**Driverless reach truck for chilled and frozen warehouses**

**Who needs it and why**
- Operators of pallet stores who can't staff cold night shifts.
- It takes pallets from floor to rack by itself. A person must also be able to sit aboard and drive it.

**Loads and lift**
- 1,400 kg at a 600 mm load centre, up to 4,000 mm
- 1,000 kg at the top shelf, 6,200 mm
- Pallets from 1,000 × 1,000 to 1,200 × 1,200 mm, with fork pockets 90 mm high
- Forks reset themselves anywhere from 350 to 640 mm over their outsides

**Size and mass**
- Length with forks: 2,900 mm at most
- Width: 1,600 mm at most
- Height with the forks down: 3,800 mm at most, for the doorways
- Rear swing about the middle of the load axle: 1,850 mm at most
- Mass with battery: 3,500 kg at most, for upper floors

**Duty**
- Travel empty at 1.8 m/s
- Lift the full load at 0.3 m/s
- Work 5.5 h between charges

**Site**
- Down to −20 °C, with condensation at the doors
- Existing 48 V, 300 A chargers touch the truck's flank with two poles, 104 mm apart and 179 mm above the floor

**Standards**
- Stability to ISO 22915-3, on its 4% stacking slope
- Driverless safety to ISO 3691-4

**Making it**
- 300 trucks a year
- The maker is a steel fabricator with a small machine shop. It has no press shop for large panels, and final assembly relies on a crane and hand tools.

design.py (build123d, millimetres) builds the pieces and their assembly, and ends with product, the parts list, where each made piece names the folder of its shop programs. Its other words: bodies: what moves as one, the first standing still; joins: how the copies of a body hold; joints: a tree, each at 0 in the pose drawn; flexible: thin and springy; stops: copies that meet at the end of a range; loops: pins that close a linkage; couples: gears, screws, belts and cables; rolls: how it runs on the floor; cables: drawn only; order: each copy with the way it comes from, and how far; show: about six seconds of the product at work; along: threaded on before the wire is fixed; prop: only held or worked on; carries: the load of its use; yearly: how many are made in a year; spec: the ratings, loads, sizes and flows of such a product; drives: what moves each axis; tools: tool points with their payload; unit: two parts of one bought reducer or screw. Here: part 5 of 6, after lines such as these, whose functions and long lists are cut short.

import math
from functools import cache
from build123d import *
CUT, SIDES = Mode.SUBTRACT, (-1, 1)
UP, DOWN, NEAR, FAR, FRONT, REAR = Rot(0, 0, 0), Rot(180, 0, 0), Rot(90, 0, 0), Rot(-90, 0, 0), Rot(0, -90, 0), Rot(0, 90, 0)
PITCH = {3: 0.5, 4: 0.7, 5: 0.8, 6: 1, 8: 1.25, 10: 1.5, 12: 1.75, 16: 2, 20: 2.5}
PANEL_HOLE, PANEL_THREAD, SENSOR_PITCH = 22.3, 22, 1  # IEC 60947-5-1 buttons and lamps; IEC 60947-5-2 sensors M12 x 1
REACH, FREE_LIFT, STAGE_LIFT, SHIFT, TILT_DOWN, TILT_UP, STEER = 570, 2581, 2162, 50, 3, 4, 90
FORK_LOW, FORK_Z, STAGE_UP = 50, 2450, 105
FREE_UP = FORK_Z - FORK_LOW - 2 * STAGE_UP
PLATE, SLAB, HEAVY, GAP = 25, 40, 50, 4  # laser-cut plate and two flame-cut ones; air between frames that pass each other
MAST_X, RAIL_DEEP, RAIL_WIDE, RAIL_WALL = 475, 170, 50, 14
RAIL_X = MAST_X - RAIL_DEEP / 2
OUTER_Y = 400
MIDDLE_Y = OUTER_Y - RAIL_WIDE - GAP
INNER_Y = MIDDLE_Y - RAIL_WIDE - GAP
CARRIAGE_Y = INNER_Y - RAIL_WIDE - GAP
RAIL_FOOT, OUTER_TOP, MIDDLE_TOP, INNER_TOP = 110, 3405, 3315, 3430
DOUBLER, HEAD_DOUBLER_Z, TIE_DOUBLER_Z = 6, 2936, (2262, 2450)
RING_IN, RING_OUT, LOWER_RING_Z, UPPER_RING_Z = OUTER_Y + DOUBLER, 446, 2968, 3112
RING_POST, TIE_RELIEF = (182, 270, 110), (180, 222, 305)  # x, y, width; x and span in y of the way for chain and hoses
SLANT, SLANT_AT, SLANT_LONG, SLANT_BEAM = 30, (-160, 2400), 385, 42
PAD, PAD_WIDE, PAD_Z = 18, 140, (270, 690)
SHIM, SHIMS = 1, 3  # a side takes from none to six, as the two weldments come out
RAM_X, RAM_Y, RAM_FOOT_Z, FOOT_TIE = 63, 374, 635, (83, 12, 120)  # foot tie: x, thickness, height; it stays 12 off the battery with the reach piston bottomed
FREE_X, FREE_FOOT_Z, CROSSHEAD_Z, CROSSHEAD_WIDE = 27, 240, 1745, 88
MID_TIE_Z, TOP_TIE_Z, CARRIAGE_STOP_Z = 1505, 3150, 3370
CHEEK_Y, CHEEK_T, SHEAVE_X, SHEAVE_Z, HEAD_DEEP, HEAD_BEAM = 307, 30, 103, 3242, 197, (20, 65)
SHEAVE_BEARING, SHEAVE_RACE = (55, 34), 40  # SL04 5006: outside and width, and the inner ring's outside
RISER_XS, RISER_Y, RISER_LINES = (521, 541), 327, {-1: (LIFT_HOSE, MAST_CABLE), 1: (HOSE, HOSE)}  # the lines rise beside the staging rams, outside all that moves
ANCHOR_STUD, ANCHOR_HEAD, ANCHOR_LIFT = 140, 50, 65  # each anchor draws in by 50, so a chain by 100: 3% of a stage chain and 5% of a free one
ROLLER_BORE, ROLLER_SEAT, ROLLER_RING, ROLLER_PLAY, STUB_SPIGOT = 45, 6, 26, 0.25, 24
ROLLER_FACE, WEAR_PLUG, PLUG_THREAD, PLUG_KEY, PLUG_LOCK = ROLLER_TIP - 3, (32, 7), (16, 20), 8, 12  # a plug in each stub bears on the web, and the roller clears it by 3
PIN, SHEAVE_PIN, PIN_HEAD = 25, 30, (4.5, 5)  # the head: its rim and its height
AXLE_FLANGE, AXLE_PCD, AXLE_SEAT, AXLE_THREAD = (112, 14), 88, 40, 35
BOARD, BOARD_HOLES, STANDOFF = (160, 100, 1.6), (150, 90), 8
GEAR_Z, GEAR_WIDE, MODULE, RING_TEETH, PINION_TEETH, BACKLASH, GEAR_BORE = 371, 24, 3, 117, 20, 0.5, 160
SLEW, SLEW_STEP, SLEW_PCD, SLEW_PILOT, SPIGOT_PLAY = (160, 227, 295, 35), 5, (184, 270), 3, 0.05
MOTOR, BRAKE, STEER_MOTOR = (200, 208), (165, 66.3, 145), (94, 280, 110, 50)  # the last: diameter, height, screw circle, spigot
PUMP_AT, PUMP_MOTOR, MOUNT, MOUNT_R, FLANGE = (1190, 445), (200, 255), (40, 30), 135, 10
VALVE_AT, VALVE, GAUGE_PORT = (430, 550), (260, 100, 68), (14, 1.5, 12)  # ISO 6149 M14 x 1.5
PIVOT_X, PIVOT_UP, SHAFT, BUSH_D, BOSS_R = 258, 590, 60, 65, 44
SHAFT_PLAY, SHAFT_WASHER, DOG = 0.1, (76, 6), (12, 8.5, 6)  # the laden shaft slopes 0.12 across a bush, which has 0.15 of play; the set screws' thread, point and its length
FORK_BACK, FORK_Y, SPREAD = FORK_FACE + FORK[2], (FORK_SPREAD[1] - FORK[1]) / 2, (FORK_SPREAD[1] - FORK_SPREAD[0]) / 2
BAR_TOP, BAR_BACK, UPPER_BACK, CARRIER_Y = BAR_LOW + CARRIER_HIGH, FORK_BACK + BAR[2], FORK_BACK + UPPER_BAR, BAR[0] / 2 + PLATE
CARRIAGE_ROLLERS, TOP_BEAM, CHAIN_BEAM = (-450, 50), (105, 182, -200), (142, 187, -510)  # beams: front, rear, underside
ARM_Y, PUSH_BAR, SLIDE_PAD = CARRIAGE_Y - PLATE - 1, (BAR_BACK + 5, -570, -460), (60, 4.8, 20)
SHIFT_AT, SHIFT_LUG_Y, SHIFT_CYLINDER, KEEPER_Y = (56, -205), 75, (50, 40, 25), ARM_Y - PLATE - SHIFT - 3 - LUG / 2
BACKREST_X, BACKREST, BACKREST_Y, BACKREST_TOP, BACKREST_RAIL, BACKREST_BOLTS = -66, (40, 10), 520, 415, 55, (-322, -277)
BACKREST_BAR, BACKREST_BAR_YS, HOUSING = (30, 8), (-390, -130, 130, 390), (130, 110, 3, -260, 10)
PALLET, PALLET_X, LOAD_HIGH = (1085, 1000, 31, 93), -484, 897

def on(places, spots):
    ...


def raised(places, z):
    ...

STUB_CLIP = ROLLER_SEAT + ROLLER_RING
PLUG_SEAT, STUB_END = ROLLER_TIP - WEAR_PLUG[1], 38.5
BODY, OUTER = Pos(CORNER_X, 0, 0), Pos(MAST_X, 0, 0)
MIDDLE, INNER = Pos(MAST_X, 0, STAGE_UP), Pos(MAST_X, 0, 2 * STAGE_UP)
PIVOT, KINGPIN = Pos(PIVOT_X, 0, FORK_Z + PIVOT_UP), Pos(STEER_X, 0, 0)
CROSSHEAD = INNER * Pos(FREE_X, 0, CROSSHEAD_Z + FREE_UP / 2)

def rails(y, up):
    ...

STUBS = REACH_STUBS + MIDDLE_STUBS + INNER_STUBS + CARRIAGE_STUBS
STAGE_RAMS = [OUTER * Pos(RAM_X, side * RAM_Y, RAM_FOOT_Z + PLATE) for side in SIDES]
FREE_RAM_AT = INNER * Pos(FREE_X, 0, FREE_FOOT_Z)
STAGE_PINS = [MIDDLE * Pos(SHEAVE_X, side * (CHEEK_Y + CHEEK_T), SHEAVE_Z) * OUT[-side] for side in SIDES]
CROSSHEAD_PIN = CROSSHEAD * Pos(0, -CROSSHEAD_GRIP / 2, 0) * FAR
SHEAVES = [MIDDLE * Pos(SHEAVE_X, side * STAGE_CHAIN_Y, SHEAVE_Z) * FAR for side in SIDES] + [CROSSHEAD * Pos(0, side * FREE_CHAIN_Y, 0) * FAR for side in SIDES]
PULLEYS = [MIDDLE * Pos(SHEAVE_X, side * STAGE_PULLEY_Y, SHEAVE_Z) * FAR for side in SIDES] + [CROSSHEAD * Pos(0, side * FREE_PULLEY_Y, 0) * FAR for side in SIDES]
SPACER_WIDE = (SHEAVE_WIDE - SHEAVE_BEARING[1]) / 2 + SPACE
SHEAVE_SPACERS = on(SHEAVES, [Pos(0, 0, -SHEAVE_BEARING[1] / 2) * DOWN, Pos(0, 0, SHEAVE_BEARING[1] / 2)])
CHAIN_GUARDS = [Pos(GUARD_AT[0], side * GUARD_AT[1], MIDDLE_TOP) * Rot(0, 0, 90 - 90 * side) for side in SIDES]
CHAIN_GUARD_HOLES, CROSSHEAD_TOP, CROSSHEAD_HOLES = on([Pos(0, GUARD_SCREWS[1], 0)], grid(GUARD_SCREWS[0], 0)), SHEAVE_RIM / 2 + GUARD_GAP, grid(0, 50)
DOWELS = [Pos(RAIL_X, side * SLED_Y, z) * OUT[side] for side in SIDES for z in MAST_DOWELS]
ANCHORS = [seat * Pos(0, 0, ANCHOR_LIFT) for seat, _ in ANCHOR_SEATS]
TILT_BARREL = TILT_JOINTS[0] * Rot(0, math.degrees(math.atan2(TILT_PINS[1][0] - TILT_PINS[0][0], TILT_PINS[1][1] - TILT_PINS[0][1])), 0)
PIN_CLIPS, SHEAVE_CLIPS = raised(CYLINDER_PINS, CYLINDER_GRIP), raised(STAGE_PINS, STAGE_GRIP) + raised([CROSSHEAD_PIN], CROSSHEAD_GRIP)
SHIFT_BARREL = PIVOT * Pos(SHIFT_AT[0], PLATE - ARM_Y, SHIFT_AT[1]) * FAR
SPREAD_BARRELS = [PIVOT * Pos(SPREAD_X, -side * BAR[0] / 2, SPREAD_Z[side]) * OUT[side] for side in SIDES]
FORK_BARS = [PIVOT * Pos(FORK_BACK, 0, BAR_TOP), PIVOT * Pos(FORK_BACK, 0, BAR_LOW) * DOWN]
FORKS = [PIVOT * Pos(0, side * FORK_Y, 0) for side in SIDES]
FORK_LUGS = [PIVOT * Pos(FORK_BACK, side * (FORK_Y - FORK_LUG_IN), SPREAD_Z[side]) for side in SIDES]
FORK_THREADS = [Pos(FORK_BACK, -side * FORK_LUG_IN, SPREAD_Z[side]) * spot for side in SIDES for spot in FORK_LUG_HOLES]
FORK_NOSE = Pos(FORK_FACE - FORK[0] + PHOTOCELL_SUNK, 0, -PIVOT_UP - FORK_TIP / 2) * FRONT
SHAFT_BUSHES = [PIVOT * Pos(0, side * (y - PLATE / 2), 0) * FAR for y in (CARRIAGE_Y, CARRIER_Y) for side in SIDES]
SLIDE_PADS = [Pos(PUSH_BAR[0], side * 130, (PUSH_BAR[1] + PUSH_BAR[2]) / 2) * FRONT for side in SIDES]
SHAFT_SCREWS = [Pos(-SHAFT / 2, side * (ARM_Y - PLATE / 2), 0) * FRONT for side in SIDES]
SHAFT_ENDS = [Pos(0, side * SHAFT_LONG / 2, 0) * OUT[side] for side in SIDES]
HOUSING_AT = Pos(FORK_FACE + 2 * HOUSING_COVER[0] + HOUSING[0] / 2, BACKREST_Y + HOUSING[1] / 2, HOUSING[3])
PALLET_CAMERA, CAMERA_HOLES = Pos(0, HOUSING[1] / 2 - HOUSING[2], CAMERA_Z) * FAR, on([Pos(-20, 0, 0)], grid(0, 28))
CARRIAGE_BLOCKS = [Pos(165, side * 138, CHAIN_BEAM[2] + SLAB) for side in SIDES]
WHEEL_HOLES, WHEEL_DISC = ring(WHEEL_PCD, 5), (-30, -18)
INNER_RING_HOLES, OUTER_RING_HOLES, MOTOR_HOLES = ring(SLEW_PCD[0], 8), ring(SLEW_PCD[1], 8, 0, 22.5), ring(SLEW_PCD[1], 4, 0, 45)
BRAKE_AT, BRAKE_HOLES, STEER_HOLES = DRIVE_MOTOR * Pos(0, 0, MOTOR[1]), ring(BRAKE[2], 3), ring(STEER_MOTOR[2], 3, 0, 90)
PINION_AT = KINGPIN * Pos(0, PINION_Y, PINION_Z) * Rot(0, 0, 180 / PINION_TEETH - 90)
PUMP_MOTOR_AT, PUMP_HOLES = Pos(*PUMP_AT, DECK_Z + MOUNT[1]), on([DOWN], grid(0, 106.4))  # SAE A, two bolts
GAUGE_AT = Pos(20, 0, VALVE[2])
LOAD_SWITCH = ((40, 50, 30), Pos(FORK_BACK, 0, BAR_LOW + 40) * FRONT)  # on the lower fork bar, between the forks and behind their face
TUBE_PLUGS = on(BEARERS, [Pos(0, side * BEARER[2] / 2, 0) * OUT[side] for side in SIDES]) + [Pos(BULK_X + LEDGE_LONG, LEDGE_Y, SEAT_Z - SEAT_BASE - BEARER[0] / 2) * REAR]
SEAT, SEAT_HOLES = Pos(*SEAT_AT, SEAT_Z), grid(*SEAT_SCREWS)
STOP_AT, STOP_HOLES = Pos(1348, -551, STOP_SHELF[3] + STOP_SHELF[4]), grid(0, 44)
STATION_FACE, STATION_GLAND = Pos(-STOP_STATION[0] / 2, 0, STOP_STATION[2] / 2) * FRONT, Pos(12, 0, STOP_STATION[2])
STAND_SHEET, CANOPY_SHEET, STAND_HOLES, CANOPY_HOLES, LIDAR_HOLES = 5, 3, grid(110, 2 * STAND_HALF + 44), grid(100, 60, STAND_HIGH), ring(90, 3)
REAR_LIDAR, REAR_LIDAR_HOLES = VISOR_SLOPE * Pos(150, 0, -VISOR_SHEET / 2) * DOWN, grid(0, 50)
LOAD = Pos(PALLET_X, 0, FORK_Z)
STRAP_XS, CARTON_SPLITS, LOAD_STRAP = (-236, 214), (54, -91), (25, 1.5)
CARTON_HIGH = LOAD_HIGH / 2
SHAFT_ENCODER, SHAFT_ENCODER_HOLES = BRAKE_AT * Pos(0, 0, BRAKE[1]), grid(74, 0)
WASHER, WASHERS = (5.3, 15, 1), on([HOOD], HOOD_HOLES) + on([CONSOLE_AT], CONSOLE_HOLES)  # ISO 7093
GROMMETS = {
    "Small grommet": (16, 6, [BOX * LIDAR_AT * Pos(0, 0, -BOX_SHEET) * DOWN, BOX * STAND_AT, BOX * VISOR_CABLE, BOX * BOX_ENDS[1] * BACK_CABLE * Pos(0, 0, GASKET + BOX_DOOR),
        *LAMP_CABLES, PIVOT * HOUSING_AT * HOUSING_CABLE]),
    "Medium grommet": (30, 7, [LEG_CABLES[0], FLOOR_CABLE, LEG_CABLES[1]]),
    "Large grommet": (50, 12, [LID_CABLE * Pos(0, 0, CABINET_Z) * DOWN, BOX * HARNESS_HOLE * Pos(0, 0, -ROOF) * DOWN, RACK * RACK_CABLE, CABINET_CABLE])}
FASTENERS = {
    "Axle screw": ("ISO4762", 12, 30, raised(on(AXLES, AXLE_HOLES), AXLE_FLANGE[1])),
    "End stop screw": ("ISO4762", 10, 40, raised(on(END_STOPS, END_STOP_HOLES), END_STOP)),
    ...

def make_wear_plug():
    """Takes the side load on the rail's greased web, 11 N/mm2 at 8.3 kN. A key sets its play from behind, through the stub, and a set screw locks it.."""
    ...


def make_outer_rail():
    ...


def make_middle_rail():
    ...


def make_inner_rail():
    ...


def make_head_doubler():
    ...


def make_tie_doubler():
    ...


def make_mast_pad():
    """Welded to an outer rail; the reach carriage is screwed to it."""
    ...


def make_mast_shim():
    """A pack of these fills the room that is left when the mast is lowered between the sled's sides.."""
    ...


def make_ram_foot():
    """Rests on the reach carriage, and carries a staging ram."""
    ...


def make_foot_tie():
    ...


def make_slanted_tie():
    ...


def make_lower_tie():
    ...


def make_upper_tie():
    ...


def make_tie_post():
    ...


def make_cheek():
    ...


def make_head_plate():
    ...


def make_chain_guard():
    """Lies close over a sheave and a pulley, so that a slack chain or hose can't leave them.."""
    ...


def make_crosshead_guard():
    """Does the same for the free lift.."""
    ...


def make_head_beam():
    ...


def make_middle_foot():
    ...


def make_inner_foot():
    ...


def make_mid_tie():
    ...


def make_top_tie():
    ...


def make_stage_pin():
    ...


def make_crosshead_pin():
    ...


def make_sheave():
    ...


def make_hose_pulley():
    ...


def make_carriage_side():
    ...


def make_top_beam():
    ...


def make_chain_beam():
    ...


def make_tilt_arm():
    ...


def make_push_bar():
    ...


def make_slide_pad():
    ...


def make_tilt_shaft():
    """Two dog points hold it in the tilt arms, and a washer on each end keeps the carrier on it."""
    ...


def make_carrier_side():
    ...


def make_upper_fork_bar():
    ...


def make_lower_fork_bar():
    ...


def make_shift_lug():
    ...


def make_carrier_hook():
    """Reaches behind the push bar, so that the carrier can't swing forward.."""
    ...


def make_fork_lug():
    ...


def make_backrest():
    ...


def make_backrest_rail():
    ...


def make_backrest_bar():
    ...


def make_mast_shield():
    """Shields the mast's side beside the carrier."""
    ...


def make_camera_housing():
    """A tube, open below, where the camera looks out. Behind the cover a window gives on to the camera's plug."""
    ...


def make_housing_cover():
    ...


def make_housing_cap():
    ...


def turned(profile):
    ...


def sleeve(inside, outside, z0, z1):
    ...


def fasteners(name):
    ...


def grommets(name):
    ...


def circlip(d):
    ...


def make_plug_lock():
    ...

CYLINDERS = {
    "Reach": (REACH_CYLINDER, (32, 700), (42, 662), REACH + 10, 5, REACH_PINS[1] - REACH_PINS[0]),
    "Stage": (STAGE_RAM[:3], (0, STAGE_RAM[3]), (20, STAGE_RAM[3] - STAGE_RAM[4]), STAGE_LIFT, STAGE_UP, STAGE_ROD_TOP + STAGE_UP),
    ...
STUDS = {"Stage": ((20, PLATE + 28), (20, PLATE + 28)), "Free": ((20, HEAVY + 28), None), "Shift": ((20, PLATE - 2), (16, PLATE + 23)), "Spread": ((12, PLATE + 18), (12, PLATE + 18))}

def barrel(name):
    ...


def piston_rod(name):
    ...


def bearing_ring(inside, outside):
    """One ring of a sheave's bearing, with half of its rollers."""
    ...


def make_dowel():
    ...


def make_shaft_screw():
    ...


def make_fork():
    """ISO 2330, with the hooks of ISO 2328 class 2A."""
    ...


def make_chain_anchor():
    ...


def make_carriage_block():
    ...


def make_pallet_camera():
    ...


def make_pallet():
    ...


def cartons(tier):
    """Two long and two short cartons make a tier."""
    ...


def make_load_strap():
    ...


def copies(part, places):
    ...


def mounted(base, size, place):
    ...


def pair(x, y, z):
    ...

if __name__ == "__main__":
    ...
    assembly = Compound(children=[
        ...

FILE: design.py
        *copies(circlip(ROLLER_BORE), raised(STUBS, STUB_CLIP)),  # Roller circlip
        *copies(make_wear_plug(), raised(STUBS, PLUG_SEAT)),  # Wear plug
        *copies(make_plug_lock(), raised(STUBS, PLUG_SEAT - PLUG_THREAD[1])),  # Plug lock
        *copies(make_outer_rail(), rails(OUTER_Y, 0)),  # Outer rail
        *copies(make_head_doubler(), pair(RAIL_X, OUTER_Y + DOUBLER / 2, HEAD_DOUBLER_Z)),  # Head doubler

        *copies(make_tie_doubler(), pair(RAIL_X, OUTER_Y + DOUBLER / 2, TIE_DOUBLER_Z[0])),  # Tie doubler
        *copies(make_mast_pad(), pair(RAIL_X, OUTER_Y + PAD / 2, 0)),  # Mast pad
        *copies(make_mast_shim(), [Pos(RAIL_X, side * (OUTER_Y + PAD + (k + 0.5) * SHIM), 0) for side in SIDES for k in range(SHIMS)]),  # Mast shim
        *copies(make_dowel(), DOWELS),  # Mast dowel
        *copies(make_ram_foot(), [STAGE_RAMS[0] * DOWN, STAGE_RAMS[1] * Pos(0, 0, -PLATE)]),  # Ram foot
        OUTER * Pos(FOOT_TIE[0], 0, RAM_FOOT_Z) * make_foot_tie(),  # Foot tie-1
        OUTER * Pos(SLANT_AT[0], 0, SLANT_AT[1]) * Rot(0, SLANT, 0) * make_slanted_tie(),  # Slanted tie-1
        OUTER * Pos(0, 0, LOWER_RING_Z) * make_lower_tie(),  # Lower tie-1
        OUTER * Pos(0, 0, UPPER_RING_Z) * make_upper_tie(),  # Upper tie-1
        *copies(make_tie_post(), pair(MAST_X + RING_POST[0], RING_POST[1], LOWER_RING_Z + SLAB)),  # Tie post
        *copies(barrel("Stage"), STAGE_RAMS),  # Stage barrel
        *copies(piston_rod("Stage"), STAGE_RAMS),  # Stage rod
        *copies(make_middle_rail(), rails(MIDDLE_Y, STAGE_UP)),  # Middle rail
        *copies(make_cheek(), on([MIDDLE], pair(SHEAVE_X, CHEEK_Y + CHEEK_T / 2, SHEAVE_Z))),  # Cheek
        MIDDLE * Pos(0, 0, MIDDLE_TOP - PLATE) * make_head_plate(),  # Head plate-1
        MIDDLE * Pos(HEAD_DEEP, 0, MIDDLE_TOP - PLATE) * make_head_beam(),  # Head beam-1
        MIDDLE * Pos(0, 0, RAIL_FOOT) * make_middle_foot(),  # Middle foot-1
        *copies(make_stage_pin(), STAGE_PINS),  # Stage pin
        *copies(make_sheave(), SHEAVES),  # Sheave
        *copies(bearing_ring(0, SHEAVE_BEARING[0]), SHEAVES),  # Sheave bearing
        *copies(bearing_ring(SHEAVE_PIN, 0), SHEAVES),  # Sheave race
        *copies(sleeve(SHEAVE_PIN + 0.2, SHEAVE_RACE - 2, 0, SPACER_WIDE), SHEAVE_SPACERS),  # Sheave spacer
        *copies(make_chain_guard(), on([MIDDLE], CHAIN_GUARDS)),  # Chain guard
        CROSSHEAD * Pos(0, 0, CROSSHEAD_TOP) * make_crosshead_guard(),  # Crosshead guard-1
        *copies(make_hose_pulley(), PULLEYS),  # Hose pulley
        *copies(circlip(SHEAVE_PIN), SHEAVE_CLIPS),  # Sheave circlip
        *copies(make_chain_anchor(), ANCHORS),  # Chain anchor
        *copies(make_inner_rail(), rails(INNER_Y, 2 * STAGE_UP)),  # Inner rail
        INNER * Pos(0, 0, FREE_FOOT_Z) * make_inner_foot(),  # Inner foot-1
        INNER * Pos(0, 0, MID_TIE_Z) * make_mid_tie(),  # Mid tie-1
        INNER * Pos(0, 0, TOP_TIE_Z) * make_top_tie(),  # Top tie-1
        FREE_RAM_AT * barrel("Free"),  # Free barrel-1
        FREE_RAM_AT * piston_rod("Free"),  # Free rod-1
        CROSSHEAD_PIN * make_crosshead_pin(),  # Crosshead pin-1
        *copies(make_carriage_side(), on([PIVOT], pair(0, CARRIAGE_Y - PLATE / 2, 0))),  # Carriage side
        PIVOT * Pos(0, 0, TOP_BEAM[2]) * make_top_beam(),  # Top beam-1
        PIVOT * Pos(0, 0, CHAIN_BEAM[2]) * make_chain_beam(),  # Chain beam-1
        PIVOT * CARRIAGE_BLOCKS[0] * make_carriage_block(),  # Junction box-1
        PIVOT * CARRIAGE_BLOCKS[1] * make_carriage_block(),  # Carriage valve-1
        *copies(sleeve(SHAFT + 0.05, BUSH_D + 0.08, -PLATE / 2, PLATE / 2), SHAFT_BUSHES),  # Shaft bush
        TILT_BARREL * barrel("Tilt"),  # Tilt barrel-1
        TILT_BARREL * piston_rod("Tilt"),  # Tilt rod-1
        *copies(make_tilt_arm(), on([PIVOT], pair(0, ARM_Y - PLATE / 2, 0))),  # Tilt arm
        PIVOT * make_push_bar(),  # Push bar-1
        *copies(make_slide_pad(), on([PIVOT], SLIDE_PADS)),  # Slide pad
        PIVOT * FAR * make_tilt_shaft(),  # Tilt shaft-1
        *copies(make_shaft_screw(), on([PIVOT], SHAFT_SCREWS)),  # Shaft screw
        *copies(sleeve(13, SHAFT_WASHER[0], 0, SHAFT_WASHER[1]), on([PIVOT], SHAFT_ENDS)),  # Shaft washer
        SHIFT_BARREL * barrel("Shift"),  # Shift barrel-1
        SHIFT_BARREL * piston_rod("Shift"),  # Shift rod-1
        *copies(make_carrier_side(), on([PIVOT], pair(0, CARRIER_Y - PLATE / 2, 0))),  # Carrier side
        FORK_BARS[0] * make_upper_fork_bar(),  # Upper fork bar-1
        FORK_BARS[1] * make_lower_fork_bar(),  # Lower fork bar-1
        PIVOT * Pos(SHIFT_AT[0], SHIFT_LUG_Y + PLATE / 2, SHIFT_AT[1]) * make_shift_lug(),  # Shift lug-1
        *copies(make_carrier_hook(), on([PIVOT], pair(0, KEEPER_Y, 0))),  # Carrier hook
        *copies(barrel("Spread"), SPREAD_BARRELS),  # Spread barrel
        *copies(piston_rod("Spread"), SPREAD_BARRELS),  # Spread rod
        *copies(make_fork(), FORKS),  # Fork
        *copies(make_fork_lug(), FORK_LUGS),  # Fork lug
        *copies(turned([(0, -30), (6, -30), (6, 0), (7, 0), (7, 1.5), (0, 1.5)]), on(FORKS, [FORK_NOSE])),  # Fork-tip photocell
        mounted(PIVOT, *LOAD_SWITCH),  # Load switch-1
        PIVOT * make_backrest(),  # Backrest-1
        PIVOT * Pos(BACKREST_X, 0, BACKREST_RAIL) * make_backrest_rail(),  # Backrest rail-1
        *copies(make_backrest_bar(), [PIVOT * Pos(BACKREST_X + BACKREST[0] / 2, y, BACKREST_RAIL + BACKREST[1]) for y in BACKREST_BAR_YS]),  # Backrest bar
        PIVOT * Pos(0, -BACKREST_Y, 0) * make_mast_shield(),  # Mast shield-1
        PIVOT * HOUSING_AT * make_camera_housing(),  # Camera housing-1
        PIVOT * HOUSING_AT * Pos(0, 0, HOUSING[4] - HOUSING[3]) * make_housing_cap(),  # Housing cap-1
        PIVOT * HOUSING_AT * make_housing_cover(),  # Housing cover-1
        PIVOT * HOUSING_AT * PALLET_CAMERA * make_pallet_camera(),  # Pallet camera-1
        LOAD * make_pallet(),  # Pallet-1
        LOAD * Pos(0, 0, PALLET[2]) * cartons(0),  # Lower cartons-1
        LOAD * Pos(0, 0, PALLET[2] + CARTON_HIGH) * cartons(1),  # Upper cartons-1
        *copies(make_load_strap(), [LOAD * Pos(x, 0, 0) for x in STRAP_XS]),  # Load strap
        *grommets("Small grommet"),  # Small grommet
        *grommets("Medium grommet"),  # Medium grommet
        *grommets("Large grommet"),  # Large grommet
        *copies(sleeve(*WASHER[:2], 0, WASHER[2]), WASHERS),  # Washer
        *fasteners("Axle screw"),  # Axle screw
        *fasteners("End stop screw"),  # End stop screw
        *fasteners("Bumper screw"),  # Bumper screw
        *fasteners("Scanner screw"),  # Scanner screw
        *fasteners("Scanner hood screw"),  # Scanner hood screw
        *fasteners("Charger screw"),  # Charger screw
        *fasteners("Keeper screw"),  # Keeper screw
        *fasteners("Wheel bolt"),  # Wheel bolt
        *fasteners("Gear screw"),  # Gear screw
        *fasteners("Slewing ring screw"),  # Slewing ring screw
        *fasteners("Drive motor screw"),  # Drive motor screw
        *fasteners("Brake screw"),  # Brake screw
        *fasteners("Shaft encoder screw"),  # Shaft encoder screw
        *fasteners("Steering motor screw"),  # Steering motor screw
        *fasteners("Pinion screw"),  # Pinion screw
        *fasteners("Pump screw"),  # Pump screw
        *fasteners("Mount screw"),  # Mount screw
        *fasteners("Valve screw"),  # Valve screw
        *fasteners("Strap screw"),  # Strap screw
        *fasteners("Heat plate screw"),  # Heat plate screw
        *fasteners("Inverter screw"),  # Inverter screw
        *fasteners("Fan screw"),  # Fan screw
        *fasteners("Cowl screw"),  # Cowl screw
        *fasteners("Station screw"),  # Station screw
        *fasteners("Clip screw"),  # Clip screw
        *fasteners("Hood screw"),  # Hood screw
        *fasteners("Floor screw"),  # Floor screw
        *fasteners("Pedal screw"),  # Pedal screw
        *fasteners("Seat screw"),  # Seat screw
        *fasteners("Console screw"),  # Console screw
        *fasteners("Cover screw"),  # Cover screw
        *fasteners("Cabinet screw"),  # Cabinet screw
        *fasteners("Controller screw"),  # Controller screw
        *fasteners("Door screw"),  # Door screw
        *fasteners("Display screw"),  # Display screw
        *fasteners("Box screw"),  # Box screw
        *fasteners("Box door screw"),  # Box door screw
        *fasteners("Rack screw"),  # Rack screw
        *fasteners("Unit screw"),  # Unit screw
        *fasteners("Board screw"),  # Board screw
        *fasteners("Stand screw"),  # Stand screw
        *fasteners("Cabinet nut"),  # Cabinet nut
        *fasteners("Display nut"),  # Display nut
        *fasteners("Box nut"),  # Box nut
        *fasteners("Canopy screw"),  # Canopy screw
        *fasteners("Lidar screw"),  # Lidar screw
        *fasteners("Visor screw"),  # Visor screw
        *fasteners("Rear lidar screw"),  # Rear lidar screw
        *fasteners("Lamp screw"),  # Lamp screw
        *fasteners("Encoder screw"),  # Encoder screw
        *fasteners("Clamp screw"),  # Clamp screw
        *fasteners("Head clamp screw"),  # Head clamp screw
        *fasteners("Mast screw"),  # Mast screw
        *fasteners("Carriage stop screw"),  # Carriage stop screw
        *fasteners("Ram foot nut"),  # Ram foot nut
        *fasteners("Ram head nut"),  # Ram head nut
        *fasteners("Anchor lock nut"),  # Anchor lock nut
        *fasteners("Anchor nut"),  # Anchor nut
        *fasteners("Shaft end screw"),  # Shaft end screw
        *fasteners("Chain guard screw"),  # Chain guard screw
        *fasteners("Leg strip screw"),  # Leg strip screw
        *fasteners("Hatch screw"),  # Hatch screw
        *fasteners("Shift nut"),  # Shift nut
        *fasteners("Spread barrel nut"),  # Spread barrel nut
        *fasteners("Spread rod nut"),  # Spread rod nut
        *fasteners("Fork lug screw"),  # Fork lug screw
        *fasteners("Backrest screw"),  # Backrest screw
        *fasteners("Camera screw"),  # Camera screw
        *fasteners("Housing screw"),  # Housing screw
        *fasteners("Block screw"),  # Block screw
        *fasteners("Load switch screw"),  # Load switch screw
    ])


# ---- The product

STEEL, MILD, SHEET, C45, CRMO = "structural steel S355", "mild steel S235", "steel DC01", "steel C45", "alloy steel 42CrMo4"
GREY, DARK, LIGHT, TURQUOISE, BLACK, BRIGHT, ZINC = "#6e6e6d paint", "#454545 paint", "#aaaaab paint", "#35d8d0 paint", "black plastic", "steel", "zinc steel"
MADE = [
    (STEEL, GREY, "Near channel, Far channel, Near leg side, Far leg side, Leg sole, Leg cap, Wheel hood, End stop, Near cross plate, Far cross plate, Lug, Battery bar, Battery keeper, "
        "Bulkhead, Gusset, Drive plate, Near guard, Far guard, Sill, Roof beam, Brow, "
                  "Roof plate, Floor bearer, Seat ledge, Console tab, Near sled side, Far sled side, Sled nose, Sled deck, Outer rail, Middle rail, Inner rail, Head doubler, "
                  "Tie doubler, Mast pad, Ram foot, Foot tie, Slanted tie, Lower tie, Upper tie, Middle foot, "
                  "Inner foot, Mid tie, Top tie, Carriage side, Top beam, Chain beam, Tilt arm, Push bar, Carrier side, Upper fork bar, Lower fork bar, Shift lug, "
                      "Carrier hook, Fork lug, Backrest, Backrest rail, Backrest bar, Mast shield"),
    (STEEL, DARK, "Tie post, Cheek, Head plate, Head beam, Chain guard, Camera housing, Housing cap, Tip pad, Pad blade"), (STEEL, BRIGHT, "Roller stub"), ("phosphor bronze", "bronze", "Wear plug"),
    (MILD, GREY, "Tank tray, Chain tray, Stop shelf, Shelf, Bumper, Near ballast, Far ballast, Leg ballast, Leg strip, Scanner hood, Seat base, Cabinet lid"), (MILD, DARK, "Floor plate, Floor hatch, Crosshead guard"),
    (MILD, LIGHT, "Box floor, Box frame, Lidar stand"),
    (SHEET, TURQUOISE, "Near cover, Far cover"), (SHEET, GREY, "Cabinet, Cabinet end, Cabinet door"), (SHEET, LIGHT, "Box shell, Box end, Box door, Box back, Canopy"), (SHEET, DARK, "Housing cover"),
    (SHEET, ZINC, "Tank strap, Mast shim"), (MILD, ZINC, "Rack"), (STEEL, LIGHT, "Visor"),
    (C45, BRIGHT, "Sheave"), (CRMO, "chrome", "Tilt shaft"), (CRMO, BRIGHT, "Stub axle, Ring gear, Pinion, Cylinder pin, Stage pin, Crosshead pin"),
    ("ductile iron", GREY, "Wheel hub"),
    ("ABS", "#575757 plastic", "Hood, Console"), ("HDPE", "white plastic", "Tank"), ("acetal (POM)", BLACK, "Hose pulley, Slide pad"),
    ("aluminium 6063-T6", "aluminium", "Heat plate"), ("PP", BLACK, "Cowl"), ("foam", "black rubber", "Box gasket"), ("FR4", "green plastic", "Interface board")]


def tapped(spots, m, depth, z=0, pitch=0):
    return [{"male": False, "d": m, "pitch": pitch or PITCH[m], "from": list((spot * Pos(0, 0, z)).position), "to": list((spot * Pos(0, 0, z - depth)).position)} for spot in spots]


def threaded(m, z0, z1, pitch=0, male=True):
    return [{"male": male, "d": m, "pitch": pitch or PITCH[m], "from": [0, 0, z0], "to": [0, 0, z1]}]


def cylinder(name, what, grams):
    """The barrel and the rod of one bought cylinder."""
    foot, head = STUDS.get(name, (None, None))
    end = CYLINDERS[name][5]
    return {f"{name} barrel": (what, GREY, "steel", grams[0], threaded(foot[0], 0, -foot[1]) if foot else []),
        f"{name} rod": (what, "chrome", "steel", grams[1], threaded(head[0], end, end + head[1]) if head else tapped(CROSSHEAD_HOLES, 8, 20, end + CROSSHEAD_TOP) * (name == "Free"))}


STEM = threaded(PANEL_THREAD, 0, -16, 1.5)
GEARBOX, TRACTION, STEERING = "helical and bevel wheel gearbox 20:1, 1400 N m, in oil", "AC traction motor 48 V 7 kW with thermistor", "AC steering motor 48 V 0.6 kW with PL d multiturn safety encoder and 46:1 gear head"
TAPER, SLEWING, SPRING_BRAKE = "tapered wheel bearing 30208", "four-point slewing ring 160 x 295 x 40, sealed", "spring-applied motor brake 60 N m, 24 V 50 W with varistor, 165 x 66.3, splined hub"
INDICATOR, SHEAVE_ROLLERS = "LED indicator lamp 24 V 3 W, red", "sealed cylindrical roller bearing for sheaves SL04 5006-PP, 30 x 55 x 34"
SENSED = "double-acting, with CAN stroke transducer"
# What it is sold as, finish, material, grams, threads
BOUGHT = {
    "Safety edge": ("self-adhesive safety edge 20 x 36, two-channel", "black rubber", "rubber", 900), "Safety scanner": ("safety laser scanner 24 V 4 W, 275 deg, two OSSD pairs, IP65", DARK, "aluminium", 670),
    "Leg edge": ("self-adhesive safety edge 17 x 22, two-channel", "#5a5a5a plastic", "rubber", 330),
    "Charging plate": ("charging contact plate 48 V 300 A, two poles", BLACK, "copper", 600), "Reach buffer": ("rubber buffer 50 x 50, M10 stud", "black rubber", "rubber", 150, threaded(10, 0, -20)),
    "Load tyre": ("polyurethane tyre 300 x 100, 93 Shore A, bonded to the hub", "#f0a020 plastic", "polyurethane", 2400),
    "Bearing cup": (TAPER, BRIGHT, "steel", 139), "Bearing cone": (TAPER, BRIGHT, "steel", 281), "Hub seal": ("shaft seal 50 x 80 x 8 NBR", "black rubber", "rubber NBR", 45),
    "Axle nut": ("self-locking bearing nut M35 x 1.5, 52 x 8", BRIGHT, "steel", 60, threaded(AXLE_THREAD, 0, 8, 1.5, False)),
    "Hub cap": ("end cap 80 NBR on a steel insert", "black rubber", "rubber NBR", 45),
    "Drive gearbox": (GEARBOX, DARK, "cast iron", 29000, tapped(INNER_RING_HOLES, 10, 13, GEAR_Z)), "Gearbox input": (GEARBOX, BRIGHT, "steel", 750),
    "Gearbox lay shaft": (GEARBOX, BRIGHT, "steel", 2800),
    "Gearbox output": (GEARBOX, BRIGHT, "steel", 5400, tapped(WHEEL_HOLES, 12, 15, WHEEL_DISC[0])),
    "Drive wheel": ("polyurethane drive wheel 330 x 140 on an iron rim, 5 holes on 100", "#f0a020 plastic", "polyurethane", 17000),
    "Slewing inner ring": (SLEWING, BRIGHT, "steel", 5400), "Slewing outer ring": (SLEWING, BRIGHT, "steel", 7200, tapped(OUTER_RING_HOLES, 10, SLEW[3], SLEW_STEP + SLEW[3])),
    "Drive motor": (TRACTION, "aluminium", "aluminium", 32000, tapped(BRAKE_HOLES, 8, 16, MOTOR[1])), "Drive rotor": (TRACTION, BRIGHT, "steel", 13000),
    "Brake": (SPRING_BRAKE, ZINC, "steel", 5220, tapped(SHAFT_ENCODER_HOLES, 4, 9, BRAKE[1])), "Brake disc": (SPRING_BRAKE, BRIGHT, "steel", 580),
    "Drive encoder": ("hollow-shaft safety encoder 24 V, sin/cos, 1024 lines, PL d, with a second output for the inverter", BLACK, "aluminium", 250),
    "Steering motor": (STEERING, "aluminium", "aluminium", 8500), "Steering shaft": (STEERING, BRIGHT, "steel", 1400, threaded(8, 0.5, 21, 0, False)),
    "Key": ("parallel key DIN 6885 A 8 x 7 x 36", BRIGHT, "steel", 15), "Pinion washer": ("shaft-end washer 8.4 x 40 x 3", ZINC, "steel", 28),
    "Steering zero switch": ("inductive switch M12 x 1 with lock nut, 24 V", "chrome", "brass", 45, threaded(12, 0, -60, SENSOR_PITCH)),
    "Rubber mount": ("rubber mount 40 x 30, M8 stud and socket", "black rubber", "rubber", 85, threaded(8, 0, -20) + threaded(8, MOUNT[1], MOUNT[1] - 13, 0, False)),
    "Pump motor": ("AC pump motor 48 V 15 kW S3 with encoder", "aluminium", "aluminium", 52000, tapped(PUMP_HOLES, 10, 20)),
    "Pump": ("gear pump 25 cm3, 210 bar, SAE A", "aluminium", "aluminium", 4500),
    "Valve block": ("proportional valve block 24 V, 60 l/min, with reliefs of 200 bar and 125 bar for the lift, holding and manual lowering valves", "blackened steel", "steel", 15000,
        [{"male": False, "d": GAUGE_PORT[0], "pitch": GAUGE_PORT[1], "from": list(GAUGE_AT.position), "to": list((GAUGE_AT * Pos(0, 0, -GAUGE_PORT[2] - 3)).position)}]),
    "Pressure transducer": ("two-channel pressure transducer 250 bar, 24 V, M14 x 1.5", "stainless steel", "stainless steel", 90, threaded(GAUGE_PORT[0], 0, -GAUGE_PORT[2], GAUGE_PORT[1])),
    "Return filter": ("push-in return filter 10 um", BLACK, "PA6", 350), "Breather": ("push-in filler breather with dipstick", BLACK, "PA6", 50),
    "Suction strainer": ("push-in suction strainer DN25, drawing from below", BLACK, "PA6", 200),
    "Battery": ("LiFePO4 traction battery 48 V 560 Ah in a steel case, with BMS, thermistors, heater, fused charge switch and socket", "#858585 paint", "steel", 750000),
    "Converter": ("isolated DC converter 48 to 24 V 500 W with remote input", "aluminium", "aluminium", 900), "Steering inverter": ("AC steering inverter 48 V 70 A, CAN, two-channel safe torque off", BLACK, "aluminium", 900),
    "Drive inverter": ("AC traction inverter 48 V 450 A with isolated brake switch, CAN, two-channel safe torque off", BLACK, "aluminium", 2800), "Pump inverter": ("AC pump inverter 48 V 600 A, CAN, two-channel safe torque off", BLACK, "aluminium", 4200),
    "Contactor": ("main contactor 48 V 600 A, 24 V coil, with mirror contact", BLACK, "PA6", 950), "Main fuse": ("slow fuse 400 A 80 V in a holder", BLACK, "PA6", 180),
    "Control fuse": ("fuse 20 A 58 V in a holder", BLACK, "PA6", 50),
    "Pre-charge unit": ("pre-charge unit 48 V, 10 ohm 50 W, which passes 24 V to the contactor's coil once the link has 95%", BLACK, "aluminium", 150),
    "Branch fuses": ("blade fuse box 32 V, six ways, with fuses of 2 to 15 A", BLACK, "PA6", 110),
    "Fan": ("fan 120 x 120 x 25.4, 24 V 12 W", BLACK, "PBT", 260),
    "Fuse block": ("fuse block 58 V with an 80 A fuse", BLACK, "PA6", 120),
    "Tube plug": ("ribbed plug for square tube 40 x 5", "black rubber", "TPE", 8),
    "Gasket stop": ("spacer ring 5.3 x 10 x 2", ZINC, "steel", 1), "Hose clamp": ("end bracket with strain relief for an energy chain 96 wide", BLACK, "PA6", 90),
    **{f"{name} riser clamp": (f"band clamp of oil-proof rubber for a tube of 60, with a buckle, and a saddle for lines of {a} and {b}", "black rubber", "rubber NBR", 45) for name, (a, b) in zip(("Near", "Far"), RISER_LINES.values())},
    **{f"{name} head clamp": (f"split hose clamp for lines of {a} and {b}", BLACK, "PP", 45) for name, (a, b) in zip(("Near", "Far"), RISER_LINES.values())},
    "Stage valve": ("2/2 poppet valve 24 V 20 W, 60 l/min, normally shut with free return, in a manifold of four ports", "blackened steel", "steel", 1400),
    "Tank seal": ("barbed grommet seal 25 for a hole of 30", "black rubber", "rubber NBR", 5), "Suction seal": ("barbed grommet seal 32 for a hole of 37", "black rubber", "rubber NBR", 7),
    "Floor mat": ("self-adhesive ribbed rubber matting, 4 thick", "black rubber", "rubber", 250),
    "Door pull": ("push-in flush pull for a cut-out 22 x 100", BLACK, "ABS", 12), "Port cover": ("push-in cover for a cut-out 18 x 96", BLACK, "ABS", 10),
    "Blanking plug": ("push-in blanking plug 22 mm", BLACK, "PA6", 4),
    "Pedal": ("foot pedal with Hall sensor, 24 V", "black rubber", "aluminium", 600),
    "Seat": ("forklift seat with seat switch", "#4a4a4a plastic", "foam", 9000, tapped(on(SEAT_HOLES, [DOWN]), 8, 16)),
    "Driver display": ("driver's display 24 V 4 W, CAN", BLACK, "ABS", 650, STEM), "Control lever": ("multifunction lever 24 V, CAN", GREY, "PA6", 350, STEM),
    "Steering wheel": ("steer-by-wire wheel 176 with knob and encoder", BLACK, "PA6", 600, STEM),
    "Console gauge": ("battery and hour gauge 24 V 1 W, CAN, 22 mm stem", BLACK, "ABS", 90, STEM),
    "Stop station": ("enclosure for one 22 mm button, with cable gland", DARK, "aluminium", 220, tapped(on(STOP_HOLES, [DOWN]), 5, 10) + tapped([STATION_FACE], PANEL_THREAD, 18, pitch=1.5)),
    "Vehicle controller": ("vehicle controller 24 V with valve outputs, CAN", "aluminium", "aluminium", 1200), "Display": ("touch display 7 inch, 24 V 8 W, IP65", BLACK, "ABS", 800),
    "Emergency stop": ("one-piece emergency stop button 22 mm, two channels", "red plastic", "PA6", 70, STEM), "Key switch": ("key switch 22 mm, 60 V", "chrome", "zinc", 70, STEM),
    "Stop button": ("push button 22 mm, red, 1 NC", "red plastic", "PA6", 30, STEM), "Start button": ("push button 22 mm, green, 1 NO", "green plastic", "PA6", 30, STEM),
    "Push button": ("push button 22 mm, black, 1 NO", BLACK, "PA6", 30, STEM),
    "Sounder": ("voice sounder 24 V 5 W, 22 mm stem", DARK, "ABS", 120, STEM), "Panel nut": ("panel nut M22 x 1.5", ZINC, "brass", 10, threaded(PANEL_THREAD, 0, 5, 1.5, False)),
    "Latch": ("quarter-turn latch with flush handle, 22 mm", BLACK, "zinc", 90, STEM), "Latch tongue": ("latch tongue with nut M22 x 1.5", ZINC, "steel", 45, threaded(PANEL_THREAD, 0, 9, 1.5, False)),
    "Computer": ("fanless computer 24 V 60 W", "aluminium", "aluminium", 2400), "Safety controller": ("safety controller 24 V 10 W, two-channel, with drive monitor for safe speed, direction and angle", "yellow plastic", "PC", 600),
    "Network switch": ("Ethernet switch 24 V 6 W, 8 ports", BLACK, "aluminium", 400),
    "Radio": ("Wi-Fi client 24 V 5 W, with a socket for an outside antenna", BLACK, "aluminium", 250), "Antenna": ("flat outside Wi-Fi antenna 2.4 and 5 GHz, IP67, 22 mm stem", BLACK, "ABS", 60, STEM),
    "Heater": ("PTC cabinet heater 24 V 30 W with thermostat and thermal fuse", "aluminium", "aluminium", 300),
    "Standoff": ("standoff M3 x 8, male and female", "brass", "brass", 2, threaded(3, -STANDOFF, -STANDOFF - 6) + threaded(3, 0, -6, 0, False)),
    "Beacon": ("LED status beacon 24 V 3 W", DARK, "PC", 90, STEM), "Navigation lidar": ("navigation lidar 24 V 12 W, 360 deg, heated", "#8c8c8c paint", "aluminium", 1500,
        tapped(on(LIDAR_HOLES, [DOWN]), 6, 13)),
    "Front camera": ("3D camera on a swivel, 24 V 6 W", DARK, "aluminium", 450, STEM),
    "Obstacle lidar": ("3D obstacle lidar 24 V 7 W", BLACK, "aluminium", 270, tapped(on(REAR_LIDAR_HOLES, [DOWN]), 5, 10)),
    "Indicator lamp": (INDICATOR, DARK, "aluminium", 250), "Indicator lens": (INDICATOR, "#f01818 plastic", "PC", 50), "Floor spot": ("LED floor warning spot 24 V 10 W", DARK, "aluminium", 400),
    **{name: (f"rubber grommet for a hole of {hole}", "black rubber", "rubber EPDM", hole // 8) for name, (hole, *_) in GROMMETS.items()},
    "Washer": ("large washer ISO 7093 M5, 15 x 1", ZINC, "steel", 1.2),
    "Draw-wire encoder": ("draw-wire encoder 3 m, 24 V, CAN", BLACK, "aluminium", 400),
    "Pin circlip": ("shaft circlip DIN 471 25 x 1.2, groove 23.9 x 1.3", "blackened steel", "spring steel", 2),
    "Roller circlip": ("shaft circlip DIN 471 45 x 1.75, groove 42.5 x 1.85", "blackened steel", "spring steel", 8),
    "Sheave circlip": ("shaft circlip DIN 471 30 x 1.5, groove 28.6 x 1.6", "blackened steel", "spring steel", 3),
    "Reach roller": ("sealed mast roller 113.5 x 30, bore 45", BRIGHT, "steel", 1850),
    "Mast roller": ("sealed mast roller 141.5 x 30, bore 45", BRIGHT, "steel", 3100),
    "Plug lock": ("set screw with flat point ISO 4026 M16 x 12", "blackened steel", "steel", 13, threaded(PLUG_THREAD[0], 0, -PLUG_LOCK)),
    "Sheave bearing": (SHEAVE_ROLLERS, BRIGHT, "steel", 200), "Sheave race": (SHEAVE_ROLLERS, BRIGHT, "steel", 150), "Sheave spacer": ("spacer ring 30.2 x 38 x 4.5", BRIGHT, "steel", 15),
    "Shaft bush": ("wrapped bush 60 x 65 x 25, PTFE-lined, runs dry", "bronze", "bronze", 100), "Shaft washer": ("shaft-end washer 13 x 76 x 6", ZINC, "steel", 205),
    "Shaft screw": ("set screw with dog point ISO 4028 M12 x 20", "blackened steel", "steel", 12, threaded(DOG[0], 0, BOSS_R - SHAFT / 2)),
    "Mast dowel": ("hardened dowel pin ISO 8735, 25 m6 x 45, tapped for pulling", BRIGHT, "steel", 135),
    "Fork": ("forged and proof-tested fork arm ISO 2330, class 2A, 1150 x 100 x 45, prepared for a tip sensor and a positioner", GREY, "steel", 54000,
        tapped(FORK_THREADS, 8, 16) + tapped([FORK_NOSE], 12, 34, pitch=SENSOR_PITCH)),
    "Chain anchor": ("leaf chain anchor M16 x 140 with pin, for BL634", ZINC, "steel", 490, threaded(16, 0, -ANCHOR_STUD)),
    "Junction box": ("sensor junction box 24 V, CAN and Ethernet, IP67, with a 1 A electronic fuse on each sensor port", BLACK, "aluminium", 350),
    "Carriage valve": ("selector valve 24 V with four sections, for tilt, shift and each fork, with holding valves", "blackened steel", "steel", 1900),
    "Fork-tip photocell": ("photocell M12 x 1, 24 V", BLACK, "brass", 15, threaded(12, 0, -30, SENSOR_PITCH)),
    "Load switch": ("optical load switch 24 V with background suppression, 30 to 300, aimed down at the pallet's edge, IP67", BLACK, "zinc", 110),
    "Pallet camera": ("3D pallet camera 24 V 10 W, Ethernet", BLACK, "aluminium", 750, tapped(CAMERA_HOLES, 6, 10)),
    **cylinder("Reach", "hydraulic cylinder 50/30 x 580, double-acting, cushioned", (6200, 4400)), **cylinder("Stage", "hydraulic lift cylinder 50/45 x 2162, fed through its foot stud, with burst valve", (19000, 22000)),
    **cylinder("Free", "hydraulic lift cylinder 70/60 x 1290 with crosshead and burst valve", (16500, 22500)), **cylinder("Tilt", f"hydraulic cylinder 63/35 x 26, {SENSED}", (3600, 2700)),
    **cylinder("Shift", f"hydraulic cylinder 40/25 x 100, {SENSED}", (1500, 1100)), **cylinder("Spread", f"hydraulic cylinder 25/16 x 197, {SENSED}", (2000, 1300))}
PAINTED_HEADS = {"Cover screw": TURQUOISE, "Clip screw": GREY, "Mast screw": GREY, "Keeper screw": GREY, "Leg strip screw": GREY, "Box door screw": LIGHT}
PROPS = {"Pallet": ("plastic pallet with nine feet", "#d9d9d9 plastic", "HDPE", 12000), "Lower cartons": ("tier of four cartons, 54 split", "#dfb888 paint", "card", 20000),
         "Upper cartons": ("tier of four cartons, 91 split", "#dfb888 paint", "card", 20000), "Load strap": ("load strap 25 wide", "#4d4d4d plastic", "PP", 120)}


def some(text):
    """Copies by name: "Lug 1-3, Key" is Lug-1, Lug-2, Lug-3 and Key-1."""
    found = []
    for item in text.split(", "):
        name, _, span = item.rpartition(" ") if item[-1].isdigit() else (item, "", "1")
        found += [f"{name}-{k}" for k in range(int(span.split("-")[0]), int(span.split("-")[-1]) + 1)]
    return found


def joined(how, *pairs):
    """Each pair joins one copy to several, or two lists copy by copy."""
    sides = [[some(text) for text in pair.split(": ")] for pair in pairs]
    return [[a[k * len(a) // len(b)], other, how] for a, b in sides for k, other in enumerate(b)]


def put(text, *moves):
    """One step; its moves lead from the place outward."""
    step = {"put": [text] if text[0] == "@" else some(text)}
    if len(moves) == 1:
        return step | {"from": list(Vector(moves[0]).normalized()), "travel": Vector(moves[0]).length}
    return step | ({"path": [list(Vector(move)) for move in moves]} if moves else {})


def each(text, *moves):
    """A near and a far copy, or two such sets: the far ones come in as the near ones' mirror image."""
    return [put(part, *((x, side * y, z) for x, y, z in moves)) for side, part in zip(SIDES, text.split(" / "))]


def along(text, places, travel, *then):
    """Each copy comes in along its own axis."""
    steps = {}
    for copy in some(text):
        way = places[int(copy.rpartition("-")[2]) - 1].z_axis.direction
        steps.setdefault(tuple(round(v * travel, 4) + 0.0 for v in way), []).append(" ".join(copy.rsplit("-", 1)))
    return [put(", ".join(group), move, *then) for move, group in steps.items()]


def screwed(name, span="", *then):
    standard, m, long, places = FASTENERS[name]
    return along(f"{name} {span or f'1-{len(places)}'}", places, (long or 3 * m) + 4, *then)


def clipped(text):
    return {"put": some(text), "in_place": "opened"}


def group(name, steps, *moves):
    """Built on the bench, then put in as one."""
    return [{"group": name, "steps": steps}, put("@" + name, *moves)]


def rollers(first, name, start):
    span, wheels = f"{first}-{first + 3}", f"{name} {start}-{start + 3}"
    return [*along(f"Roller stub {span}", STUBS, 60), *along(wheels, STUBS[first - start:], 60), clipped(f"Roller circlip {span}"), *along(f"Wear plug {span}", STUBS, 40),
        *along(f"Plug lock {span}", STUBS, -45)]


def sheaves(first, drop):
    steps = [step for k in (first, first + 1) for step in group(f"sheave {k}", [put(f"Sheave {k}"), put(f"Sheave bearing {k}, Sheave race {k}", FARSIDE * 50),
        *each(f"Sheave spacer {2 * k - 1} / Sheave spacer {2 * k}", (0, 20, 0))], ABOVE * drop)]
    return [*steps, put(f"Hose pulley {first}-{first + 1}", ABOVE * drop)]


def anchors(first, *then):
    span = f"{first}-{first + 1}"
    return [put(f"Anchor lock nut {span}", (0, 0, 30), *then), put(f"Chain anchor {span}", (0, 0, 100), *then), *screwed("Anchor nut", span, BEHIND * 200)]


def hinge(name, on_body, moves, place, span=None, **more):
    return {"name": name, "type": "hinge", "on": on_body, "moves": moves, "at": list(place.position), "axis": list(place.z_axis.direction), **({"range": span} if span else {}), **more}


def slide(name, on_body, moves, place, span, **more):
    return hinge(name, on_body, moves, place, span, **more) | {"type": "slide"}


def stops(joint, span, low, high=None):
    return [{"joint": joint, "at": at, "between": some(pieces)} for at, pieces in zip(span, (low, high or low))]


def driven(joint, by, rated, peak, speed, **more):
    return {"joint": joint, "by": some(by), "rated": rated, "peak": peak, "speed": speed, "brake": True, **more}


def load_wheel(k, side):
    out, inner, outer = (0, side * 120, 0), 2 * k - 1, 2 * k
    hub = [put(f"Wheel hub {k}"), put(f"Load tyre {k}", out), put(f"Bearing cup {inner}, Bearing cone {inner}", (0, -side * 120, 0)), put(f"Hub seal {k}", (0, -side * 120, 0)),
        put(f"Bearing cup {outer}, Bearing cone {outer}", out)]
    return [put(f"Stub axle {k}", (0, side * 200, 0)), *screwed("Axle screw", f"{4 * k - 3}-{4 * k}"), *group(f"load wheel {k}", hub, out), put(f"Axle nut {k}", out), put(f"Hub cap {k}", out)]


ABOVE, BELOW, AHEAD, BEHIND, NEARSIDE, FARSIDE = Vector(0, 0, 1), Vector(0, 0, -1), Vector(-1, 0, 0), Vector(1, 0, 0), Vector(0, -1, 0), Vector(0, 1, 0)
OUT_OF_CAB, OUT_OF_BAY = (FARSIDE * 200, BEHIND * 600), (ABOVE * 1000, AHEAD * 800)
STAGE_RANGE, FREE_RANGE = [-STAGE_UP, STAGE_LIFT - STAGE_UP], [-FREE_UP, FREE_LIFT - FREE_UP]

RAM_RANGE, TILT_ROD = [v / 2 for v in FREE_RANGE], [-CYLINDERS["Tilt"][4], CYLINDERS["Tilt"][3] - CYLINDERS["Tilt"][4]]
WHEELS_AT = [*SHEAVES, *PULLEYS]
WHEEL_NAMES = [f"{side} {stage} {kind}" for kind in ("sheave", "pulley") for stage in ("stage", "free") for side in ("near", "far")]

ORDER = [
    # The frame is welded
    put("Near channel"), put("Near cross plate", BEHIND * 60), put("Bulkhead", ABOVE * 100), put("Far channel", FARSIDE * 250), put("Far cross plate", BEHIND * 60),
    *each("Leg ballast 1-4 / Leg ballast 5", (0, 200, 0)), *each("Near leg side / Far leg side", (0, 200, 0)),
    put("Leg sole 1-2", BELOW * 30), put("Leg cap 1-2", AHEAD * 60), put("Chain tray", BELOW * 60), put("Wheel hood 1-2", ABOVE * 100), put("Lug 1-2", BELOW * 100), put("Battery bar 1-2", ABOVE * 900), put("Gusset 1-2", ABOVE * 900),
    put("Tank tray", ABOVE * 900), put("Near ballast, Far ballast", BEHIND * 500), put("Drive plate", BEHIND * 600),
    put("Floor bearer 1-2", ABOVE * 700), put("Seat ledge", BEHIND * 600), put("Console tab 1-3", BEHIND * 600), put("Shelf", ABOVE * 50), *each("Near guard / Far guard", (0, 200, 0)),
    put("Stop shelf", FARSIDE * 200), put("Sill", BEHIND * 100), put("Roof beam", BEHIND * 100), put("Roof plate", ABOVE * 50), put("Brow", AHEAD * 400),
    # Wheels, bumper and drive
    put("Medium grommet 1, Medium grommet 3", ABOVE * 20, NEARSIDE * 170, BELOW * 300), *each("Leg strip 1 / Leg strip 2", (0, 30, 0)), *screwed("Leg strip screw"),
    *each("Leg edge 1 / Leg edge 2", (0, 30, 0)),
    *load_wheel(1, -1), *load_wheel(2, 1), put("Reach buffer 1-2", AHEAD * 30, BELOW * 120),
    put("Draw-wire encoder 1", BELOW * 160), *screwed("Encoder screw", "1-2"),
    put("Charging plate", FARSIDE * 30), *screwed("Charger screw"), put("Hose clamp 1", ABOVE * 300), *screwed("Clamp screw", "1-2", ABOVE * 300),
    *along("Tube plug 1-2", TUBE_PLUGS, 16, BEHIND * 60, ABOVE * 100, FARSIDE * 200, BEHIND * 600), *along("Tube plug 3-4", TUBE_PLUGS, 16, ABOVE * 100, *OUT_OF_CAB),
    *along("Tube plug 5", TUBE_PLUGS, 16, NEARSIDE * 300, BEHIND * 300),
    *group("tank", [put("Tank"), put("Tank seal 1-2", ABOVE * 20), put("Suction seal", FARSIDE * 20), put("Return filter, Breather", ABOVE * 220)], ABOVE * 915, AHEAD * 750),
    put("Suction strainer", FARSIDE * 240, BELOW * 350),
    put("Tank strap 1-2", ABOVE * 950, AHEAD * 700), *screwed("Strap screw", "", ABOVE * 280, FARSIDE * 200, *OUT_OF_BAY),
    *group("floor", [put("Floor plate"), put("Pedal 1-3, Medium grommet 2", ABOVE * 30), *screwed("Pedal screw")], ABOVE * 10, FARSIDE * 200, BEHIND * 600),
    *screwed("Floor screw", "1-2", *OUT_OF_CAB),
    *group("drive unit", [put("Drive gearbox, Gearbox input, Gearbox lay shaft, Gearbox output"), put("Drive wheel", FARSIDE * 200), *screwed("Wheel bolt"), put("Ring gear", ABOVE * 60),
                          put("Slewing inner ring, Slewing outer ring", ABOVE * 40), *screwed("Gear screw")], BELOW * 450), *screwed("Slewing ring screw", "", *OUT_OF_BAY),
    *group("drive motor", [put("Drive motor, Drive rotor"), put("Brake, Brake disc", ABOVE * 80), *screwed("Brake screw"), put("Drive encoder", ABOVE * 30),
        *screwed("Shaft encoder screw")], ABOVE * 120, BEHIND * 400), *screwed("Drive motor screw", "", *OUT_OF_BAY),
    *group("steering motor", [put("Steering motor, Steering shaft"), put("Key", PINION_AT.x_axis.direction * 80)], ABOVE * 150, BEHIND * 300), *screwed("Steering motor screw", "", *OUT_OF_BAY),
    put("Pinion", BELOW * 350), put("Pinion washer", BELOW * 350), *screwed("Pinion screw"), put("Steering zero switch", ABOVE * 400, BEHIND * 400),
    *group("bumper", [put("Bumper"), put("Pad blade 1-2", BELOW * 30), put("Tip pad 1-2", BELOW * 30), put("Safety scanner", BEHIND * 80), *screwed("Scanner screw"),
        put("Scanner hood", ABOVE * 30), *screwed("Scanner hood screw"),
                      put("Safety edge", BEHIND * 300)], BEHIND * 300), *screwed("Bumper screw"),
    # Hydraulics
    *group("valve block", [put("Valve block"), put("Pressure transducer", BEHIND * 20)], BEHIND * 20, *OUT_OF_BAY), *screwed("Valve screw"), put("Rubber mount 1-3", *OUT_OF_BAY),
    *group("pump", [put("Pump motor"), put("Pump", BELOW * 20), *screwed("Pump screw")], *OUT_OF_BAY), *screwed("Mount screw", "", *OUT_OF_BAY),
    # Reach carriage and mast
    *group("reach carriage", [put("Sled nose"), *each("Near sled side / Far sled side", (0, 40, 0)), put("Sled deck", ABOVE * 500), put("Lug 3-4", BELOW * 100), *rollers(1, "Reach roller", 1),
                              put("Hose clamp 2, Stage valve", ABOVE * 500), *screwed("Clamp screw", "3-6", ABOVE * 500)], AHEAD * 1600),
    put("End stop 1-2", AHEAD * 40), *screwed("End stop screw"), put("Reach barrel, Reach rod", BELOW * 200), put("Cylinder pin 1-2", FARSIDE * 75, BELOW * 180), clipped("Pin circlip 1-2"),
    *group("outer frame", [put("Outer rail 1"), put("Head doubler 1, Tie doubler 1, Mast pad 1", NEARSIDE * 30), put("Lower tie", BEHIND * 200),
                           *group("far outer rail", [put("Outer rail 2"), put("Head doubler 2, Tie doubler 2, Mast pad 2", FARSIDE * 30)], AHEAD * 200),
                           put("Slanted tie", BEHIND * 400), put("Tie post 1-2", BEHIND * 80),
                           put("Upper tie", BEHIND * 400), put("Ram foot 1-2", BEHIND * 250), put("Foot tie", BEHIND * 150), *anchors(1, ABOVE * 350),
                               put("Draw-wire encoder 2", BEHIND * 80), *screwed("Encoder screw", "3-4"), put("Near head clamp, Far head clamp", BELOW * 30), *screwed("Head clamp screw")], ABOVE * 600),
    # The mast is shimmed to suit, plumbed and screwed tight in its clearance holes. Only then are the dowel holes opened from their pilots and reamed, through side and pad at once
    *(put(f"Mast shim {k}", AHEAD * 200) for k in range(1, 2 * SHIMS + 1)), *screwed("Mast screw"), *along("Mast dowel 1-4", DOWELS, 50),
    put("Stage barrel 1, Stage rod 1", ABOVE * 2850), put("Stage barrel 2, Stage rod 2", ABOVE * 2850), *screwed("Ram foot nut", "1-2"), clipped("Near riser clamp 1-4"), clipped("Far riser clamp 1-4"),
    *group("moving frames", [
        put("Head plate"), put("Middle rail 1-2", AHEAD * 50), put("Cheek 1-2", BEHIND * 200), put("Head beam", BEHIND * 50), put("Middle foot", BEHIND * 200), *rollers(5, "Mast roller", 1),
        *group("inner frame", [put("Inner foot"), put("Inner rail 1-2", AHEAD * 50), put("Mid tie, Top tie", BEHIND * 150), *rollers(9, "Mast roller", 5),
            *anchors(3, BEHIND * 200), *anchors(5, BEHIND * 200),
                               put("Draw-wire encoder 3", BEHIND * 150), *screwed("Encoder screw", "5-6")], ABOVE * 3300),
        *sheaves(1, 400), *each("Stage pin 1 / Stage pin 2", (0, 250, 0)), clipped("Sheave circlip 1-2"), put("Chain guard 1-2", ABOVE * 200), *screwed("Chain guard screw", "1-4")], ABOVE * 3300), *screwed("Ram head nut"),
    # Fork carriage
    *group("fork carriage", [
        put("Top beam"), *each("Carriage side 1 / Carriage side 2", (0, 40, 0)), put("Chain beam", BEHIND * 100), put("Lug 5-6", BEHIND * 100), *rollers(13, "Mast roller", 9),
        *each("Shaft bush 1 / Shaft bush 2", (0, 40, 0)),
        put("Junction box, Carriage valve", BEHIND * 100), *screwed("Block screw"), *anchors(7, BEHIND * 100), put("Tilt barrel, Tilt rod", AHEAD * 250),
        put("Cylinder pin 3", FARSIDE * 75, BEHIND * 120), clipped("Pin circlip 3"),
        *group("tilt frame", [put("Push bar"), *each("Tilt arm 1 / Tilt arm 2", (0, 40, 0)), put("Lug 7-8", BEHIND * 60), put("Slide pad 1-2", AHEAD * 80),
            put("Shift barrel, Shift rod", FARSIDE * 30, AHEAD * 150)], AHEAD * 200),
        put("Cylinder pin 4", FARSIDE * 75, BELOW * 80), clipped("Pin circlip 4"),
        *group("carrier", [put("Upper fork bar"), *each("Carrier side 1 / Carrier side 2", (0, 40, 0)), put("Lower fork bar", AHEAD * 120),
            put("Shift lug", BEHIND * 60), put("Carrier hook 1-2", BEHIND * 100),
                           *each("Shaft bush 3 / Shaft bush 4", (0, 40, 0))], FARSIDE * 51, ABOVE * 40, AHEAD * 200),
        put("Shift nut", FARSIDE * 27, ABOVE * 350), put("Tilt shaft", FARSIDE * 1000), put("Shaft screw 1-2", AHEAD * 30),
        *each("Shaft washer 1 / Shaft washer 2", (0, 30, 0)), *screwed("Shaft end screw"),
        *each("Spread barrel 1, Spread rod 1 / Spread barrel 2, Spread rod 2", (0, 46, 0), (-120, 0, 0)), *screwed("Spread barrel nut"),
        *(step for k, side in zip((1, 2), SIDES) for step in group(f"fork {k}", [put(f"Fork {k}"), put(f"Fork-tip photocell {k}", AHEAD * 40)], (0, -side * FORK_Y, 0), AHEAD * 1300)),
        *each("Fork lug 1 / Fork lug 2", (0, 46, 0), (300, 0, 0)), *screwed("Fork lug screw", "1-2", NEARSIDE * 30, BEHIND * 300), *screwed("Fork lug screw", "3-4", FARSIDE * 30, BEHIND * 300),
        *screwed("Spread rod nut"), put("Load switch", AHEAD * 60), *screwed("Load switch screw"),
        *group("backrest", [put("Backrest"), put("Backrest rail", AHEAD * 60), put("Backrest bar 1-4", AHEAD * 60), put("Mast shield", NEARSIDE * 30),
            put("Camera housing", FARSIDE * 30), put("Housing cap", ABOVE * 450),
                            put("Small grommet 7", BEHIND * 30), put("Pallet camera", BELOW * 160), *screwed("Camera screw"), put("Housing cover", FARSIDE * 130), *screwed("Housing screw")], AHEAD * 200), *screwed("Backrest screw")],
                                ABOVE * 1300), *screwed("Carriage stop screw", "", ABOVE * 100),
    *group("free ram", [put("Free barrel, Free rod"), *sheaves(3, 100), put("Crosshead pin", NEARSIDE * 280), clipped("Sheave circlip 3"), put("Crosshead guard", ABOVE * 60),
        *screwed("Chain guard screw", "5-6")], ABOVE * 3300), *screwed("Ram foot nut", "3"),
    # Supply, cab and sensors
    put("Battery", FARSIDE * 1350), *each("Battery keeper 1 / Battery keeper 2", (0, 40, 0)), *screwed("Keeper screw"),
